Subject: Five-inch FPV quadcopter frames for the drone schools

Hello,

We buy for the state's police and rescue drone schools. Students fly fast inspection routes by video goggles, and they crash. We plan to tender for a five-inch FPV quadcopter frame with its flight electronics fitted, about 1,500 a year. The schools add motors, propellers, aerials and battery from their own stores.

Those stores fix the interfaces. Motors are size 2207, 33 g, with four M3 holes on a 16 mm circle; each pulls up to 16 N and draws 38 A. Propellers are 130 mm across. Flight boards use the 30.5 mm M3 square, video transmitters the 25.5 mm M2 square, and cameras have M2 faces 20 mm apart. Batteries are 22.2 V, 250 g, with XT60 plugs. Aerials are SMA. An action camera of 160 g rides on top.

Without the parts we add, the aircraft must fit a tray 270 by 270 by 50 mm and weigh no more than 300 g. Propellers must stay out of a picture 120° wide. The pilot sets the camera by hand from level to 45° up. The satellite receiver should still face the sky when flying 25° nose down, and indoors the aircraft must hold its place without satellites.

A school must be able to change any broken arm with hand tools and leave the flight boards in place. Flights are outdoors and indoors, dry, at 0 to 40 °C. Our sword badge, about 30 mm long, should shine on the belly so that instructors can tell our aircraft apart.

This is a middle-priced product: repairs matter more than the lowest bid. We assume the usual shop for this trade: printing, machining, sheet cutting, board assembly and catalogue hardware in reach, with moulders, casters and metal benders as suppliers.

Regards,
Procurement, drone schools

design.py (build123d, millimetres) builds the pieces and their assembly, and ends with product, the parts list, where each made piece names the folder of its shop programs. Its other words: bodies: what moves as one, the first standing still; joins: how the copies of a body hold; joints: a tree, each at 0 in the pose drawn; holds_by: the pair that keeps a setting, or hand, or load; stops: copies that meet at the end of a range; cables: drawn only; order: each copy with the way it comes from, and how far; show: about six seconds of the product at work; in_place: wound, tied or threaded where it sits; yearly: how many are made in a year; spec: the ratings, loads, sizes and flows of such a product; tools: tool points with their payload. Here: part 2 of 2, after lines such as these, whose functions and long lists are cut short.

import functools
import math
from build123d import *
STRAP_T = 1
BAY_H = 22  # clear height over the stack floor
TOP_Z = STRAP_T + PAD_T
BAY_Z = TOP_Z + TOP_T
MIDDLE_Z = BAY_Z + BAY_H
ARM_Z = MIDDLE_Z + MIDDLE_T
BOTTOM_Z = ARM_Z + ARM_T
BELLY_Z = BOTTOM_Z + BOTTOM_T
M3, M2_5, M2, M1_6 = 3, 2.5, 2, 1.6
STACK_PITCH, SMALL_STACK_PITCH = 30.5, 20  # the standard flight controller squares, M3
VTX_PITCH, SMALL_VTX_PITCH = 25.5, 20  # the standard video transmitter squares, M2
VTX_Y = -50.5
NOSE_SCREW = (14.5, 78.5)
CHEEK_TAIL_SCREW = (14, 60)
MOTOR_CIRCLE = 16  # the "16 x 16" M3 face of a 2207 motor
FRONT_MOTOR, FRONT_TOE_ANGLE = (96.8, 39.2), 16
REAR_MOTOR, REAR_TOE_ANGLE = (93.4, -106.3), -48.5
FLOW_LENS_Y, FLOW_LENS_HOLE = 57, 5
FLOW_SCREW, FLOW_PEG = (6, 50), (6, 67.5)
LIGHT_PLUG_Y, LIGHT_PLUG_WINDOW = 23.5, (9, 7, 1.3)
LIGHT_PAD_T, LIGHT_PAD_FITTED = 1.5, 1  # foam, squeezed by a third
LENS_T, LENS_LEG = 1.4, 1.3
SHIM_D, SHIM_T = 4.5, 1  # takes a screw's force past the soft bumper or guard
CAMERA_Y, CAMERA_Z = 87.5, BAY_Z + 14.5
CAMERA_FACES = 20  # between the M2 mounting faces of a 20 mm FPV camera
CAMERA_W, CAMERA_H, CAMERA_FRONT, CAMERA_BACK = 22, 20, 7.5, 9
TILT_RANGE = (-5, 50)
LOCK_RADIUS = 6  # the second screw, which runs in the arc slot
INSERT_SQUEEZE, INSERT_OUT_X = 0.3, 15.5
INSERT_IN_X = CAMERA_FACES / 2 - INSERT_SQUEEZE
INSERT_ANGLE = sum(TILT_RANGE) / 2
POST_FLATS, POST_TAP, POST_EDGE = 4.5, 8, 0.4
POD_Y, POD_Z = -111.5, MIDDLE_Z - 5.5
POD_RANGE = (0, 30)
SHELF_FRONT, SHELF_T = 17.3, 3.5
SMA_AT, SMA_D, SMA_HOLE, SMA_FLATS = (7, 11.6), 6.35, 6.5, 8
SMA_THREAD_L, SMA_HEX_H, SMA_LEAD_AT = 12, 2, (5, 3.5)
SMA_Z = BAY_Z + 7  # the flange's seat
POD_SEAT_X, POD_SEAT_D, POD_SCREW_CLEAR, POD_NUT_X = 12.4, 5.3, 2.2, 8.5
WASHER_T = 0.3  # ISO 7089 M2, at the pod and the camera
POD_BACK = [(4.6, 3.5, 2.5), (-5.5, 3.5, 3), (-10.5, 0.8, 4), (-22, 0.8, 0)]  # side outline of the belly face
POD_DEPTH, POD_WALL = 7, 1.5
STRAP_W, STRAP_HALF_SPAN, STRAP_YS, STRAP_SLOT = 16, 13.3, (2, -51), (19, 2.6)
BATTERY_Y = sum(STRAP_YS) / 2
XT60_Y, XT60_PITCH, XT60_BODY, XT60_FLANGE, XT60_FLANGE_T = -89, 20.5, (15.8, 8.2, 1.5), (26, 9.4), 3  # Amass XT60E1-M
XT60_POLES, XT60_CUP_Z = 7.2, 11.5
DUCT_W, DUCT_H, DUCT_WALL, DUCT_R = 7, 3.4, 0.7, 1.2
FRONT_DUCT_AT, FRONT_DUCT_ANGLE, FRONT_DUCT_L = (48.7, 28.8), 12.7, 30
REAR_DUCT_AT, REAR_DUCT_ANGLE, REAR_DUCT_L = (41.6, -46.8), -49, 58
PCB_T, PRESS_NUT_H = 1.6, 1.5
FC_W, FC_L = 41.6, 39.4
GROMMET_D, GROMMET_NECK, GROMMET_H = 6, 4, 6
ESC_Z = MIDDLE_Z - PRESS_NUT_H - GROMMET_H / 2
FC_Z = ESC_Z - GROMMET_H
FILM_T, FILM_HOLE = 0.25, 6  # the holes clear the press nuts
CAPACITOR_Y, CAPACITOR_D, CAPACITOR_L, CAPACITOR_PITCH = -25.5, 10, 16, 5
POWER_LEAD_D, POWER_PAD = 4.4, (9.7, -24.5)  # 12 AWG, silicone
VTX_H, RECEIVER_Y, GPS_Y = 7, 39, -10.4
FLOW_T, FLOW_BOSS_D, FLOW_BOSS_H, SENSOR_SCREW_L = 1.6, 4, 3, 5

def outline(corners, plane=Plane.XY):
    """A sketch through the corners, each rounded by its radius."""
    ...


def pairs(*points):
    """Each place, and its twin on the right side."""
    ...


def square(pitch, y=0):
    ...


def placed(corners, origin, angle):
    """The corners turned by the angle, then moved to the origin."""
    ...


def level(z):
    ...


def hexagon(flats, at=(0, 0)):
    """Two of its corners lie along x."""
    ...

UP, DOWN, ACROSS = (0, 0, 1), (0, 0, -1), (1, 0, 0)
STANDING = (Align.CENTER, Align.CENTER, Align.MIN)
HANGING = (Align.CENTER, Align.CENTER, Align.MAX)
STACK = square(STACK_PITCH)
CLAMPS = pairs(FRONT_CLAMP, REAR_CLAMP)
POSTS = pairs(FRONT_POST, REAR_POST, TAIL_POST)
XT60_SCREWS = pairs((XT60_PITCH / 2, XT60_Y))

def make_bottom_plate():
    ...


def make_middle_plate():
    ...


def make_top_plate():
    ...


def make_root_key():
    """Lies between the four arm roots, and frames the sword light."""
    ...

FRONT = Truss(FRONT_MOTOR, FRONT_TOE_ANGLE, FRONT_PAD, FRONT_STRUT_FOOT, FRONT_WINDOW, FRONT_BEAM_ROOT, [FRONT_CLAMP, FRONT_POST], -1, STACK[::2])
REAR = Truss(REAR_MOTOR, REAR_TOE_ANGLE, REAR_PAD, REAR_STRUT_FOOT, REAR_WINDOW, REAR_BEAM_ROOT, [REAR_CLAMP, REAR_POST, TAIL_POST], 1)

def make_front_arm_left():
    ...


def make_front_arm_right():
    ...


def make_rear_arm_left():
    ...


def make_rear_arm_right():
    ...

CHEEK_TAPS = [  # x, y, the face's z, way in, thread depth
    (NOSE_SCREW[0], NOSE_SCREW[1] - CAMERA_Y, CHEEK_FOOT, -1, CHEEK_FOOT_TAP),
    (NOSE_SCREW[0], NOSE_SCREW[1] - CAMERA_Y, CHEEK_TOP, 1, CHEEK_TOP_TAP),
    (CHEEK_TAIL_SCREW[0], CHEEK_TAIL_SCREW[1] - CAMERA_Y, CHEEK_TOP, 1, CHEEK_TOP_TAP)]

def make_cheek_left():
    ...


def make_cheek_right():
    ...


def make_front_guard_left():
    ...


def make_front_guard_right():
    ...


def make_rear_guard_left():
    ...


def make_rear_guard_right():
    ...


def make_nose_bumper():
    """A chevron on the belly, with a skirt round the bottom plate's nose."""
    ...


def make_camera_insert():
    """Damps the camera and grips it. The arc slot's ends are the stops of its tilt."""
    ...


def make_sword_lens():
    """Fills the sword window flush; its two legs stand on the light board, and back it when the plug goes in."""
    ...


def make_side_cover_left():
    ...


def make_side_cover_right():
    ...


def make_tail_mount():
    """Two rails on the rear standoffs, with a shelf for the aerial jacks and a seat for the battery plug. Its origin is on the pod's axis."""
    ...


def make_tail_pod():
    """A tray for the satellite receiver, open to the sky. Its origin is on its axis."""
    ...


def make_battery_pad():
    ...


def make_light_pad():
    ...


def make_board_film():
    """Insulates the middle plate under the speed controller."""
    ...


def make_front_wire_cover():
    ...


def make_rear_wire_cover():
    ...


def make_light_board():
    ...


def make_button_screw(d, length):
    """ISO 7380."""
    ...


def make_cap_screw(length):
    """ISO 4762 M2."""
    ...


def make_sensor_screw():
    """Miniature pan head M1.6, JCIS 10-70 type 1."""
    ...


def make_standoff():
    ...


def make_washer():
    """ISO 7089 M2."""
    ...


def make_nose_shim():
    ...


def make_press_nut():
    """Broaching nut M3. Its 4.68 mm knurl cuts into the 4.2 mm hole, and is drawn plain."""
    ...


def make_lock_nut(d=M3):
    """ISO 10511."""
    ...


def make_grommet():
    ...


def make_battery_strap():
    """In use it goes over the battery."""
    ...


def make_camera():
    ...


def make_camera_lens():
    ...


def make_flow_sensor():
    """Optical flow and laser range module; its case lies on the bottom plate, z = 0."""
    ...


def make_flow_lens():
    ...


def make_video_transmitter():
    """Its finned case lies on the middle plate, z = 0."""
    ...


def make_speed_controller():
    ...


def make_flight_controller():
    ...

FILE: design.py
def make_capacitor():
    """It stands on the speed controller, z = 0, and its leads go through the board."""
    with BuildPart() as can:
        Cylinder(CAPACITOR_D / 2, CAPACITOR_L, align=HANGING)
        fillet(can.edges().filter_by(GeomType.CIRCLE), 0.6)
        with Locations(*pairs((CAPACITOR_PITCH / 2, 0))):
            Cylinder(0.4, 1.5 * PCB_T, align=STANDING)
    return can.part


def make_receiver():
    with BuildPart() as receiver:
        Box(18, 11, 3, align=HANGING)
        with Locations((-6.5, -3.5, -3)):  # aerial socket
            Cylinder(1.2, 1.3, align=HANGING)
    return receiver.part


def make_satellite_receiver():
    with BuildPart() as gps:
        Box(15, 15, 2.2, align=HANGING)
        Box(13, 13, 5.2, align=HANGING)  # patch aerial
    return gps.part


def make_battery_plug():
    """Its flange lies on the top plate's inner face, z = 0. It stays in the tail mount, on its leads, when the top plate comes off."""
    with BuildPart() as plug:
        with BuildSketch():
            SlotOverall(*XT60_FLANGE)
        extrude(amount=XT60_FLANGE_T)
        with BuildSketch(level(-4)):
            RectangleRounded(*XT60_BODY)
        extrude(amount=11)
        with BuildSketch(level(-4)):
            RectangleRounded(XT60_BODY[0] - 1.6, XT60_BODY[1] - 1.6, 1)
        extrude(amount=8, mode=Mode.SUBTRACT)
        with Locations(*[(x, 0, -3) for x in (XT60_POLES / 2, -XT60_POLES / 2)]):
            Cylinder(2, XT60_CUP_Z + 3, align=STANDING)
        with Locations(*pairs((XT60_PITCH / 2, 0))):
            Hole(M2_5 / 2)
    return plug.part


def make_aerial_jack():
    """Right-angle SMA bulkhead jack; its flange lies in the shelf's pocket, z = 0."""
    reach, height = SMA_LEAD_AT
    with BuildPart() as jack:
        extrude(outline(hexagon(SMA_FLATS)), SMA_HEX_H, dir=UP)
        Cylinder(3, 5, align=STANDING)
        Cylinder(SMA_D / 2, SMA_THREAD_L, align=HANGING)
        with Locations(Plane((0, 0, height), z_dir=(0, 1, 0))):
            Cylinder(1.2, reach, align=STANDING)
        with Locations((0, 0, -SMA_THREAD_L)):
            Cylinder(2.3, 2, align=STANDING, mode=Mode.SUBTRACT)
    return jack.part


def make_aerial_nut():
    with BuildPart() as nut:
        extrude(outline(hexagon(SMA_FLATS)), SMA_HEX_H, dir=DOWN)
        Hole(SMA_D / 2)
    return nut.part


# ---- Assembly

def facing(x, y, z, way):
    """The place of a part whose z points to the left (1) or to the right (-1)."""
    return Location((x, y, z), (0, 90 * way, 0))


def hung(x, y, z):
    return Location((x, y, z), (180, 0, 0))


def on_side(way, at, angle, z):
    return Location((way * at[0], at[1], z), (0, 0, angle if way > 0 else 180 - angle))


def insert_place(way):
    axis = Vector(0, 1, 0).rotate(Axis.X, -INSERT_ANGLE)
    return Plane((way * INSERT_IN_X, CAMERA_Y, CAMERA_Z), axis, (way, 0, 0)).location


SIDES = (1, -1)
JACKS = pairs((SMA_AT[0], POD_Y + SMA_AT[1]))
MOTOR_SHIMS = [(way * x, y) for truss in (FRONT, REAR) for way in SIDES for x, y in placed(truss.shod, truss.motor, truss.angle)]

if __name__ == "__main__":
    standoff, press_nut, lock_nut, grommet = make_standoff(), make_press_nut(), make_lock_nut(), make_grommet()
    stack_screw, post_screw, clamp_screw, short_screw = (make_button_screw(M3, length) for length in (30, 16, 12, 8))
    plug_screw, shim = make_button_screw(M2_5, 5), make_nose_shim()
    pod_screw, pod_washer, pod_nut = make_cap_screw(8), make_washer(), make_lock_nut(M2)
    camera_screw, camera_washer = make_cap_screw(8), make_washer()
    transmitter_screw, sensor_screw = make_cap_screw(6), make_sensor_screw()
    insert, strap, jack, jack_nut = make_camera_insert(), make_battery_strap(), make_aerial_jack(), make_aerial_nut()
    front_duct, rear_duct = make_front_wire_cover(), make_rear_wire_cover()
    camera_place, pod_place = Location((0, CAMERA_Y, CAMERA_Z)), Location((0, POD_Y, POD_Z))

    assembly = Compound(children=[
        Location((0, 0, BOTTOM_Z)) * make_bottom_plate(),  # Bottom plate-1
        Location((0, 0, MIDDLE_Z)) * make_middle_plate(),  # Middle plate-1
        Location((0, 0, TOP_Z)) * make_top_plate(),  # Top plate-1
        Location((0, 0, ARM_Z)) * make_root_key(),  # Root key-1
        Location((0, 0, ARM_Z)) * make_front_arm_left(),  # Front arm left-1
        Location((0, 0, ARM_Z)) * make_front_arm_right(),  # Front arm right-1
        Location((0, 0, ARM_Z)) * make_rear_arm_left(),  # Rear arm left-1
        Location((0, 0, ARM_Z)) * make_rear_arm_right(),  # Rear arm right-1
        on_side(1, FRONT_MOTOR, FRONT_TOE_ANGLE, BOTTOM_Z) * make_front_guard_left(),  # Front guard left-1
        on_side(-1, FRONT_MOTOR, FRONT_TOE_ANGLE, BOTTOM_Z) * make_front_guard_right(),  # Front guard right-1
        on_side(1, REAR_MOTOR, REAR_TOE_ANGLE, BOTTOM_Z) * make_rear_guard_left(),  # Rear guard left-1
        on_side(-1, REAR_MOTOR, REAR_TOE_ANGLE, BOTTOM_Z) * make_rear_guard_right(),  # Rear guard right-1
        *[on_side(way, FRONT_DUCT_AT, FRONT_DUCT_ANGLE, ARM_Z - DUCT_H / 2) * front_duct for way in SIDES],  # Front wire cover
        *[on_side(way, REAR_DUCT_AT, REAR_DUCT_ANGLE, ARM_Z - DUCT_H / 2) * rear_duct for way in SIDES],  # Rear wire cover
        Location((0, 0, BOTTOM_Z - LENS_T)) * make_sword_lens(),  # Sword lens-1
        Location((0, 0, ARM_Z + LIGHT_PAD_FITTED)) * make_light_board(),  # Light board-1
        Location((0, 0, ARM_Z)) * make_light_pad(),  # Light pad-1
        Location((0, 0, MIDDLE_Z - FILM_T)) * make_board_film(),  # Board film-1
        Location((0, 0, BELLY_Z)) * make_nose_bumper(),  # Nose bumper-1
        camera_place * make_cheek_left(),  # Cheek left-1
        camera_place * make_cheek_right(),  # Cheek right-1
        *[insert_place(way) * insert for way in SIDES],  # Camera insert
        camera_place * make_camera(),  # Camera-1
        camera_place * make_camera_lens(),  # Camera lens-1
        *[facing(way * INSERT_OUT_X, CAMERA_Y - back, CAMERA_Z, way) * camera_screw for back in (0, LOCK_RADIUS) for way in SIDES],  # Camera screw
        *[facing(way * (INSERT_OUT_X - WASHER_T), CAMERA_Y - back, CAMERA_Z, way) * camera_washer for back in (0, LOCK_RADIUS) for way in SIDES],  # Camera washer
        *[Location((x, y, BAY_Z)) * standoff for x, y in POSTS],  # Standoff
        Location((0, 0, MIDDLE_Z)) * make_side_cover_left(),  # Side cover left-1
        Location((0, 0, MIDDLE_Z)) * make_side_cover_right(),  # Side cover right-1
        pod_place * make_tail_mount(),  # Tail mount-1
        pod_place * make_tail_pod(),  # Tail pod-1
        *[facing(way * (POD_SEAT_X + WASHER_T), POD_Y, POD_Z, way) * pod_screw for way in SIDES],  # Pod screw
        *[facing(way * POD_SEAT_X, POD_Y, POD_Z, way) * pod_washer for way in SIDES],  # Pod washer
        *[facing(way * POD_NUT_X, POD_Y, POD_Z, -way) * pod_nut for way in SIDES],  # Pod nut
        Location((0, POD_Y + GPS_Y, POD_Z + POD_BACK[-1][1] - POD_WALL)) * make_satellite_receiver(),  # Satellite receiver-1
        *[Location((x, y, SMA_Z)) * jack for x, y in JACKS],  # Aerial jack
        *[Location((x, y, SMA_Z - SHELF_T)) * jack_nut for x, y in JACKS],  # Aerial nut
        *[hung(x, y, MIDDLE_Z) * press_nut for x, y in STACK + CLAMPS],  # Press nut
        *[Location((x, y, BELLY_Z)) * stack_screw for x, y in STACK],  # Stack screw
        *[Location((x, y, BELLY_Z)) * clamp_screw for x, y in CLAMPS],  # Clamp screw
        *[Location((x, y, BELLY_Z)) * post_screw for x, y in POSTS],  # Standoff screw
        *[Location((x, y, BELLY_Z)) * shim for x, y in pairs(NOSE_SCREW)],  # Nose shim
        *[Location((x, y, BOTTOM_Z)) * shim for x, y in MOTOR_SHIMS],  # Motor shim
        *[Location((x, y, BELLY_Z + SHIM_T)) * short_screw for x, y in pairs(NOSE_SCREW)],  # Nose screw
        *[hung(x, y, TOP_Z) * short_screw for x, y in POSTS + pairs(NOSE_SCREW, CHEEK_TAIL_SCREW)],  # Top screw
        Location((0, 0, ESC_Z)) * make_speed_controller(),  # Speed controller-1
        Location((0, CAPACITOR_Y, ESC_Z - PCB_T / 2)) * make_capacitor(),  # Capacitor-1
        Location((0, 0, FC_Z)) * make_flight_controller(),  # Flight controller-1
        *[Location((x, y, z)) * grommet for z in (ESC_Z, FC_Z) for x, y in STACK],  # Grommet
        *[hung(x, y, FC_Z - GROMMET_H / 2) * lock_nut for x, y in STACK],  # Lock nut
        Location((0, VTX_Y, MIDDLE_Z)) * make_video_transmitter(),  # Video transmitter-1
        *[Location((x, y, ARM_Z)) * transmitter_screw for x, y in square(VTX_PITCH, VTX_Y)],  # Transmitter screw
        Location((0, 0, BOTTOM_Z)) * make_flow_sensor(),  # Flow sensor-1
        Location((0, FLOW_LENS_Y, BOTTOM_Z)) * make_flow_lens(),  # Flow lens-1
        *[Location((x, y, BELLY_Z)) * sensor_screw for x, y in pairs(FLOW_SCREW)],  # Sensor screw
        Location((0, RECEIVER_Y, BOTTOM_Z)) * make_receiver(),  # Receiver-1
        Location((0, XT60_Y, BAY_Z)) * make_battery_plug(),  # Battery plug-1
        *[hung(x, y, TOP_Z) * plug_screw for x, y in XT60_SCREWS],  # Plug screw
        Location((0, 0, STRAP_T)) * make_battery_pad(),  # Battery pad-1
        *[Location((0, y, (STRAP_T + BAY_Z) / 2)) * strap for y in STRAP_YS],  # Battery strap
    ])


def copies(name, first, last=None):
    return [f"{name}-{k}" for k in (range(first, last + 1) if last else range(1, first + 1))]


def made(name, material, finish, **more):
    return {name: {"folder": name.lower().replace(" ", "_"), "material": material, "finish": finish, **more}}


def thread(d, pitch, start, end, male=False):
    return {"male": male, "d": d, "pitch": pitch, "from": list(start), "to": list(end)}


def cheek_threads(side):
    return [thread(M3, 0.5, (side * x, y, z), (side * x, y, z + way * depth)) for x, y, z, way, depth in CHEEK_TAPS]


def put(names, way, travel=30):
    return {"put": [names] if isinstance(names, str) else names, "from": list(way), "travel": travel}


def bay(x, y, height):
    """A point at that height over the top plate's inner face."""
    return x, y, BAY_Z + height


def u_turn(x, y, z0, z1):
    """Out of one socket, round a half circle, and into the one beneath it."""
    r = (z0 - z1) / 2
    return [(x, y - 0.5, z0), *[(x, y + 1 + r * math.sin(math.radians(a)), z1 + r + r * math.cos(math.radians(a))) for a in range(0, 181, 30)], (x, y - 0.5, z1)]


def cable(d, colour, *points):
    """Through points on the frame, or on the body named before them."""
    ends = [p if isinstance(p[0], str) else ("frame", *p) for p in points]
    chords = [Vector(b[1:]) - Vector(a[1:]) for a, b in zip(ends, ends[1:])]
    ways = [a / a.length ** 2 + b / b.length ** 2 for a, b in zip(chords[:1] + chords, chords + chords[-1:])]  # along the circle through three points
    return {"d": d, "finish": f"{colour} rubber", "through": [[p[0], list(p[1:]), list(way.normalized())] for p, way in zip(ends, ways)]}


CARBON, CARBON_LOOK = "carbon fibre laminate", "#4f4d54 plastic"  # each arm is cut with its beam along the fibres
MILKY, BLACK = "#dfe1ec plastic", "#2b2b2e plastic"
LEFT, RIGHT, NOSE, TAIL = (1, 0, 0), (-1, 0, 0), (0, 1, 0), (0, -1, 0)
ARMS = [f"{end} arm {side}" for end in ("Front", "Rear") for side in ("left", "right")]
GUARDS = [name.replace("arm", "guard") for name in ARMS]
DUCTS = copies("Front wire cover", 2) + copies("Rear wire cover", 2)
LOCKED = "with thread lock patch"
CAMERA_UNIT = "FPV camera, 20 mm, 9 V 0.1 A"
FLOW_UNIT = "optical flow and laser range sensor, 5 V 40 mA"
FC_SOCKET_Z = FC_Z - PCB_T / 2 - 1.5
JACK_LEAD_Y, JACK_LEAD_Z = JACKS[0][1] + SMA_LEAD_AT[0], SMA_Z + SMA_LEAD_AT[1]

product = {
    "name": "Five-inch FPV quadcopter frame with truss arms",
    "yearly": 1500,
    "pieces": {
        **{k: v for name in ["Bottom plate", "Middle plate", "Top plate", "Root key", *ARMS] for k, v in made(name, CARBON, CARBON_LOOK).items()},
        **{k: v for name in GUARDS for k, v in made(name, "TPU", MILKY).items()},
        **made("Cheek left", "aluminium 7075-T6", "#55545a anodised aluminium", threads=cheek_threads(1)),
        **made("Cheek right", "aluminium 7075-T6", "#55545a anodised aluminium", threads=cheek_threads(-1)),
        **made("Camera insert", "silicone", "#a9a8ad rubber"),
        **made("Nose bumper", "TPU", "#3d3c43 plastic"),
        **made("Side cover left", "PC-ABS", BLACK),
        **made("Side cover right", "PC-ABS", BLACK),
        **made("Tail mount", "PA6", "#504f55 plastic"),
        **made("Tail pod", "PA6", "#3b3a40 plastic"),
        **made("Sword lens", "PC", "#f1f0fa plastic"),
        **made("Light board", "FR4", "white plastic"),
        **made("Front wire cover", "PVC", BLACK),
        **made("Rear wire cover", "PVC", BLACK),
        **made("Battery pad", "rubber", "black rubber"),
        **made("Light pad", "foam", "black rubber"),
        **made("Board film", "PC", BLACK),
        "Standoff": {"bought": f"hexagon standoff M3 x {BAY_H}, female-female, {POST_FLATS} across flats, aluminium", "material": "aluminium", "finish": "black anodised aluminium", "grams": 0.7,
                     "threads": [thread(M3, 0.5, (0, 0, 0), (0, 0, POST_TAP)), thread(M3, 0.5, (0, 0, BAY_H), (0, 0, BAY_H - POST_TAP))]},
        "Stack screw": {"bought": f"ISO7380 M3x30 {LOCKED}", "finish": "chrome"},
        "Standoff screw": {"bought": f"ISO7380 M3x16 {LOCKED}", "finish": "chrome"},
        "Clamp screw": {"bought": f"ISO7380 M3x12 {LOCKED}", "finish": "chrome"},
        "Nose screw": {"bought": f"ISO7380 M3x8 {LOCKED}", "finish": "chrome"},
        "Top screw": {"bought": f"ISO7380 M3x8 {LOCKED}", "finish": "chrome"},
        "Plug screw": {"bought": f"ISO7380 M2.5x5 {LOCKED}", "finish": "chrome"},
        "Camera screw": {"bought": f"ISO4762 M2x8 {LOCKED}", "finish": "blackened steel"},
        "Transmitter screw": {"bought": f"ISO4762 M2x6 {LOCKED}", "finish": "blackened steel"},
        "Sensor screw": {"bought": f"miniature pan head screw M1.6x{SENSOR_SCREW_L}, cross recess, {LOCKED}", "material": "cold-heading steel C10C", "finish": "blackened steel", "grams": 0.08,
                         "threads": [thread(M1_6, 0.35, (0, 0, 0), (0, 0, -SENSOR_SCREW_L), male=True)]},
        "Camera washer": {"bought": "ISO7089 M2", "finish": "blackened steel"},
        "Pod screw": {"bought": "ISO4762 M2x8", "finish": "blackened steel"},
        "Pod washer": {"bought": "ISO7089 M2", "finish": "blackened steel"},
        "Pod nut": {"bought": "ISO10511 M2"},
        "Nose shim": {"bought": "shim ring 3 x 4.5 x 1", "material": "stainless steel 304", "finish": "chrome", "grams": 0.07},
        "Motor shim": {"bought": "shim ring 3 x 4.5 x 1", "material": "stainless steel 304", "finish": "chrome", "grams": 0.07},
        "Press nut": {"bought": "knurled broaching nut M3 for laminate", "material": "free-cutting steel 11SMnPb30", "finish": "zinc steel", "grams": 0.28,
                      "threads": [thread(M3, 0.5, (0, 0, PRESS_NUT_H), (0, 0, -PRESS_NUT_H))]},
        "Lock nut": {"bought": "ISO10511 M3"},
        "Grommet": {"bought": "soft-mount grommet M3 x 6", "material": "silicone", "finish": "black rubber", "grams": 0.12},
        "Battery strap": {"bought": "hook-and-loop battery strap 16 x 250", "material": "fabric", "finish": "black fabric", "grams": 3},
        "Camera": {"bought": CAMERA_UNIT, "material": "aluminium", "finish": "#ccccd8 paint", "grams": 6.5,
                   "threads": [thread(M2, 0.4, (way * CAMERA_FACES / 2, -back, 0), (way * (CAMERA_FACES / 2 - 3.5), -back, 0)) for back in (0, LOCK_RADIUS) for way in SIDES]},
        "Camera lens": {"bought": CAMERA_UNIT, "material": "glass", "finish": "black plastic", "grams": 1.5},
        "Flow sensor": {"bought": FLOW_UNIT, "material": "ABS", "finish": "#d9d9de plastic", "grams": 1.4,
                        "threads": [thread(M1_6, 0.35, (x, y, 0), (x, y, -FLOW_BOSS_H)) for x, y in pairs(FLOW_SCREW)]},
        "Flow lens": {"bought": FLOW_UNIT, "material": "glass", "finish": "black plastic", "grams": 0.1},
        "Video transmitter": {"bought": "video transmitter 5.8 GHz, 25.5 mm square, 9 V 0.6 A", "material": "aluminium", "finish": "#a81c30 paint", "grams": 10,
                              "threads": [thread(M2, 0.4, (x, y, 0), (x, y, -VTX_H)) for x, y in square(VTX_PITCH)]},
        "Speed controller": {"bought": "four-channel brushless speed controller with current sensor, 6S 55 A, 30.5 mm square", "material": "FR4", "finish": "black plastic", "grams": 14},
        "Flight controller": {"bought": "flight controller with gyro, barometer and current input, 5 V 2 A and 9 V 2 A outputs, 30.5 mm square", "material": "FR4", "finish": "#1d3a6b plastic", "grams": 9},
        "Capacitor": {"bought": "electrolytic capacitor 470 uF 35 V", "material": "aluminium", "finish": "black plastic", "grams": 2.2},
        "Receiver": {"bought": "radio receiver 2.4 GHz in shrink sleeve, 5 V 0.1 A", "material": "FR4", "finish": "#1f5c34 plastic", "grams": 1},
        "Satellite receiver": {"bought": "satellite receiver 15 x 15, 5 V 30 mA", "material": "ceramic", "finish": "#c9b9a0 plastic", "grams": 2.7},
        "Battery plug": {"bought": "XT60E1-M panel plug, 60 A, 180 A in bursts", "material": "PA6", "finish": "black plastic", "grams": 4.5,
                         "threads": [thread(M2_5, 0.45, (x, 0, 0), (x, 0, XT60_FLANGE_T)) for x in (XT60_PITCH / 2, -XT60_PITCH / 2)]},
        "Aerial jack": {"bought": f"SMA bulkhead jack, right angle, thread {SMA_THREAD_L} long", "material": "brass", "finish": "brass", "grams": 2.8,
                        "threads": [thread(SMA_D, 0.706, (0, 0, 0), (0, 0, -SMA_THREAD_L), male=True)]},
        "Aerial nut": {"bought": "SMA panel nut 1/4-36", "material": "brass", "finish": "brass", "grams": 0.4, "threads": [thread(SMA_D, 0.706, (0, 0, 0), (0, 0, -SMA_HEX_H))]},
    },
    "bodies": {
        "frame": ["Bottom plate-1"],
        "camera": ["Camera-1", "Camera lens-1", *copies("Camera screw", 4), *copies("Camera washer", 4)],
        "pod": ["Tail pod-1", "Satellite receiver-1", *copies("Pod screw", 2), *copies("Pod nut", 2)],
    },
    "joins": [
        *[[nut, "Middle plate-1", "press"] for nut in copies("Press nut", 8)],
        *[[shim, f"{GUARDS[k // 3]}-1", "press"] for k, shim in enumerate(copies("Motor shim", 12))],
        *[[f"{shoe}-1", f"{name}-1", "snap"] for shoe, name in zip(GUARDS, ARMS)],
        *[[grommet, "Speed controller-1", "snap"] for grommet in copies("Grommet", 4)],
        *[[grommet, "Flight controller-1", "snap"] for grommet in copies("Grommet", 5, 8)],
        ["Capacitor-1", "Speed controller-1", "solder"],
        *[[duct, f"{name}-1", "glue"] for duct, name in zip(DUCTS, ARMS)],  # double-sided tape
        ["Receiver-1", "Bottom plate-1", "glue"],  # double-sided tape
        ["Satellite receiver-1", "Tail pod-1", "glue"],  # double-sided tape
        ["Battery pad-1", "Top plate-1", "glue"],  # self-adhesive
        ["Light pad-1", "Light board-1", "glue"],  # self-adhesive
        ["Board film-1", "Middle plate-1", "glue"],  # self-adhesive
        *[[band, "Top plate-1", "tie"] for band in copies("Battery strap", 2)],  # closed by buckle and hook-and-loop
    ],
    "joints": [
        {"name": "camera tilt", "type": "hinge", "on": "frame", "moves": "camera", "at": [0, CAMERA_Y, CAMERA_Z], "axis": RIGHT,
         "range": list(TILT_RANGE), "holds_by": ["Camera insert-1", "Camera-1"]},
        {"name": "pod tilt", "type": "hinge", "on": "frame", "moves": "pod", "at": [0, POD_Y, POD_Z], "axis": RIGHT,
         "range": list(POD_RANGE), "holds_by": ["Tail mount-1", "Tail pod-1"]},  # drawn together by screws that are set in lock nuts
    ],
    "stops": [
        *[{"joint": "camera tilt", "at": end, "between": ["Camera screw-3", "Camera insert-1"]} for end in TILT_RANGE],
        *[{"joint": "pod tilt", "at": end, "between": ["Tail pod-1", "Tail mount-1"]} for end in POD_RANGE],
    ],
    "order": [
        {"put": ["Middle plate-1"]},
        put(copies("Press nut", 8), DOWN),
        put("Video transmitter-1", DOWN),
        put(copies("Transmitter screw", 4), UP),
        put("Root key-1", UP),  # in a nest, whose two 3 mm pins line up plates and key by the 20 mm stack square
        {"group": "light", "steps": [
            {"put": ["Light board-1"]},
            put("Light pad-1", DOWN)]},
        put("@light", UP),
        put("Sword lens-1", UP),
        {"group": "belly", "steps": [
            {"put": ["Bottom plate-1"]},
            put(["Flow sensor-1", "Flow lens-1"], DOWN),
            put(copies("Sensor screw", 2), UP),
            put("Receiver-1", DOWN)]},
        put("@belly", UP),
        put(copies("Stack screw", 4), UP, 40),  # half a turn slack until the arms are in
        put("Board film-1", DOWN),  # off the nest, whose pins it would cover
        *[step for name, way, screw in zip(ARMS, (LEFT, RIGHT) * 2, copies("Clamp screw", 4))  # each arm slides in between the plates, up to the key
          for step in (put(f"{name}-1", way, 40), put(screw, UP))],
        put(copies("Standoff", 6), DOWN),
        put(copies("Standoff screw", 6), UP),  # half a turn slack, so that each hexagon can turn into its socket in a side cover or the tail mount
        put(["Side cover left-1", "Side cover right-1"], DOWN),
        {"group": "tail", "steps": [
            {"put": ["Tail mount-1"]},
            put(copies("Aerial jack", 2), UP),
            put(copies("Aerial nut", 2), DOWN),  # with a drop of thread lock
            put("Tail pod-1", TAIL),
            put(copies("Pod nut", 2), DOWN),
            put("Pod washer-1", LEFT),
            put("Pod washer-2", RIGHT),
            put("Pod screw-1", LEFT),
            put("Pod screw-2", RIGHT),
            put("Satellite receiver-1", DOWN)]},
        put("@tail", DOWN),  # only now are the standoff screws tightened
        {"group": "power", "steps": [
            {"put": ["Speed controller-1"]},
            put(copies("Grommet", 4), DOWN),
            put("Capacitor-1", DOWN)]},
        put(["@power", "Battery plug-1"], DOWN),  # soldered to their leads; the plug drops into its seat in the tail mount
        {"group": "control", "steps": [
            {"put": ["Flight controller-1"]},
            put(copies("Grommet", 5, 8), DOWN)]},
        put("@control", DOWN),
        put(copies("Lock nut", 4), DOWN),
        {"group": "cage", "steps": [
            {"put": ["Camera-1", "Camera lens-1"]},
            put("Camera insert-1", LEFT),
            put("Camera insert-2", RIGHT),
            put(["Camera washer-1", "Camera washer-3"], LEFT),
            put(["Camera screw-1", "Camera screw-3"], LEFT),
            put(["Camera washer-2", "Camera washer-4"], RIGHT),
            put(["Camera screw-2", "Camera screw-4"], RIGHT),
            put("Cheek left-1", LEFT),
            put("Cheek right-1", RIGHT)]},
        put("@cage", NOSE, 60),
        put("Nose bumper-1", UP),
        put(copies("Nose shim", 2), UP),
        put(copies("Nose screw", 2), UP),
        {"group": "lid", "steps": [
            {"put": ["Top plate-1"]},
            put("Battery pad-1", DOWN),
            {"put": copies("Battery strap", 2), "in_place": "threaded"}]},
        put("@lid", DOWN),
        put(copies("Top screw", 10), DOWN),
        put(copies("Plug screw", 2), DOWN),
        put(DUCTS, DOWN),
        put([f"{name}-1" for name in GUARDS], UP),
        put(copies("Motor shim", 12), UP),
    ],
    # 22.2 V, 60 A lasting and 150 A at full thrust: battery plug, two 12 AWG silicone leads (200 C; ten seconds of full thrust
    # warm them by 100 K), speed controller 4 x 55 A. Its twelve phase pads wait for the buyer's motors, 38 A each at full thrust.
    # 22.2 V, 1 A, with the four throttle signals and the current reading: speed controller, flat harness, flight controller.
    # The flight controller is set to pull the throttle back to 60 A after each burst.
    # 9 V, 2 A from the flight controller: video transmitter 0.6 A, and through it the camera 0.1 A.
    # 5 V, 2 A from the flight controller: receiver, flow sensor and satellite receiver, each on a serial port; light board 80 mA.
    # The left aerial jack is the transmitter's and the right one the receiver's; the buyer's aerials screw on behind the top plate.
    # There is no stop button: the radio's disarm switch stops the motors, and pulling the battery plug cuts all rails.
    # There is no fuse either, as usual on such aircraft; the 5 V and 9 V regulators limit their own current.
    "cables": [
        *[cable(POWER_LEAD_D, "black", (way * XT60_POLES / 2, XT60_Y + 1.5, BAY_Z + XT60_CUP_Z - 2), bay(way * 3.8, -79, 9.2), bay(way * 4.6, -66, 7.5), bay(way * 6.2, -52, 7),
                bay(way * 8.4, -40, 8.6), bay(way * 9.5, -31, 12.2), (way * POWER_PAD[0], POWER_PAD[1], ESC_Z - PCB_T / 2)) for way in SIDES],
        cable(0.8, "grey", *u_turn(5, FC_L / 2, ESC_Z - PCB_T / 2 - 1.45, FC_SOCKET_Z)),
        cable(0.9, "red", (0, FC_L / 2 - 0.5, FC_SOCKET_Z), bay(0, 22.1, 10.9), bay(0, 23.4, 13.6), bay(0, LIGHT_PLUG_Y, 17),
              (0, LIGHT_PLUG_Y, ARM_Z + LIGHT_PAD_FITTED)),
        cable(1.4, "black", (-4.5, FC_L / 2, FC_SOCKET_Z), bay(-4, 30, 12), bay(-2, 37, 20), (-1, RECEIVER_Y, BOTTOM_Z - 3)),
        *[cable(1.1, colour, (x - 8, FC_L / 2, FC_SOCKET_Z), bay(x - 8, 36, 9.5), bay(x - 4, 52, 18), (x, FLOW_LENS_Y, BOTTOM_Z - 4))
          for colour, x in (("black", -0.7), ("grey", 0.7))],
        cable(1.2, "black", (-8, -FC_L / 2, FC_SOCKET_Z), bay(-9.8, -25, 7.8), bay(-12.6, -32, 7.5), bay(-13, -40, 10), (-11.5, -46, MIDDLE_Z - VTX_H)),
        cable(1.2, "black", (11.5, -46, MIDDLE_Z - VTX_H), bay(13, -39, 9.5), bay(11.8, -30, 5.5), bay(8.5, -18, 4), bay(6.5, 0, 4), bay(6.5, 22, 4),
              bay(-6, 42, 4.5), bay(-2, 54, 9), bay(8, 66, 16), ("camera", 2.5, CAMERA_Y - CAMERA_BACK - 1.5, CAMERA_Z),
              ("camera", 0, CAMERA_Y - CAMERA_BACK - 1.2, CAMERA_Z)),  # the bow is the slack for the tilt
        cable(1.2, "black", (8, -FC_L / 2, FC_SOCKET_Z), bay(8.3, -25, 6.5), bay(8.5, -34, 2.8), bay(8, -44, 2.2), bay(2.5, -54, 2.8), bay(0.7, -66, 7), bay(0, -80, 13), bay(0, -92, 13),
              bay(0, -102, 11.5), ("pod", 0, POD_Y + 4.5, POD_Z - 6), ("pod", 0, POD_Y + 1, POD_Z - 5), ("pod", 0, POD_Y + GPS_Y + 7.5, POD_Z - 2.5)),
        cable(1.1, "grey", (2, VTX_Y - 13, MIDDLE_Z - 3), bay(2.7, -78, 18.5), bay(5.5, -87, 14), bay(SMA_AT[0], -92, 11), (SMA_AT[0], JACK_LEAD_Y, JACK_LEAD_Z)),
        cable(1.1, "grey", (-6.5, RECEIVER_Y - 3.5, BOTTOM_Z - 4.3), bay(-9, 36, 20), bay(-11, 31, 9), bay(-8.5, 18, 4), bay(-7, 0, 4), bay(-7.5, -18, 3.5), bay(-7, -33, 2.5),
              bay(-1.8, -46, 4), bay(-1, -60, 10), bay(-2.7, -77, 17), bay(-5.5, -87, 14), bay(-SMA_AT[0], -92, 11), (-SMA_AT[0], JACK_LEAD_Y, JACK_LEAD_Z)),
    ],
    "tools": [{"on": "Battery pad-1", "at": [0, BATTERY_Y, STRAP_T], "payload_kg": 0.25},  # the battery
              {"on": "Top plate-1", "at": [0, (NOSE_SCREW[1] + CHEEK_TAIL_SCREW[1]) / 2, TOP_Z], "payload_kg": 0.16}],  # an action camera on the four cage screws
    "show": [
        {"light": True, "seconds": 0.5},
        {"move": {"camera tilt": TILT_RANGE[1]}, "seconds": 1.3},
        {"move": {"camera tilt": TILT_RANGE[0]}, "seconds": 1.3},
        {"move": {"camera tilt": 30, "pod tilt": POD_RANGE[1]}, "seconds": 1.5},
        {"move": {"camera tilt": 0, "pod tilt": 0}, "seconds": 1.4},
    ],
    "spec": {
        "grams": 290,
        "size": [240, 236, None],
        "volts": 22.2,
        "mates": [["Middle plate-1", f"holes {STACK_PITCH}"], ["Middle plate-1", f"holes {VTX_PITCH}"], *[[f"{name}-1", f"PCD {MOTOR_CIRCLE}"] for name in ARMS]],
        "loads": [{"on": f"{name}-1", "newtons": 16, "way": DOWN, "at": [way * truss.motor[0], truss.motor[1], ARM_Z]}  # a motor's full thrust
                  for name, truss, way in zip(ARMS, (FRONT, FRONT, REAR, REAR), SIDES * 2)],
    },
}
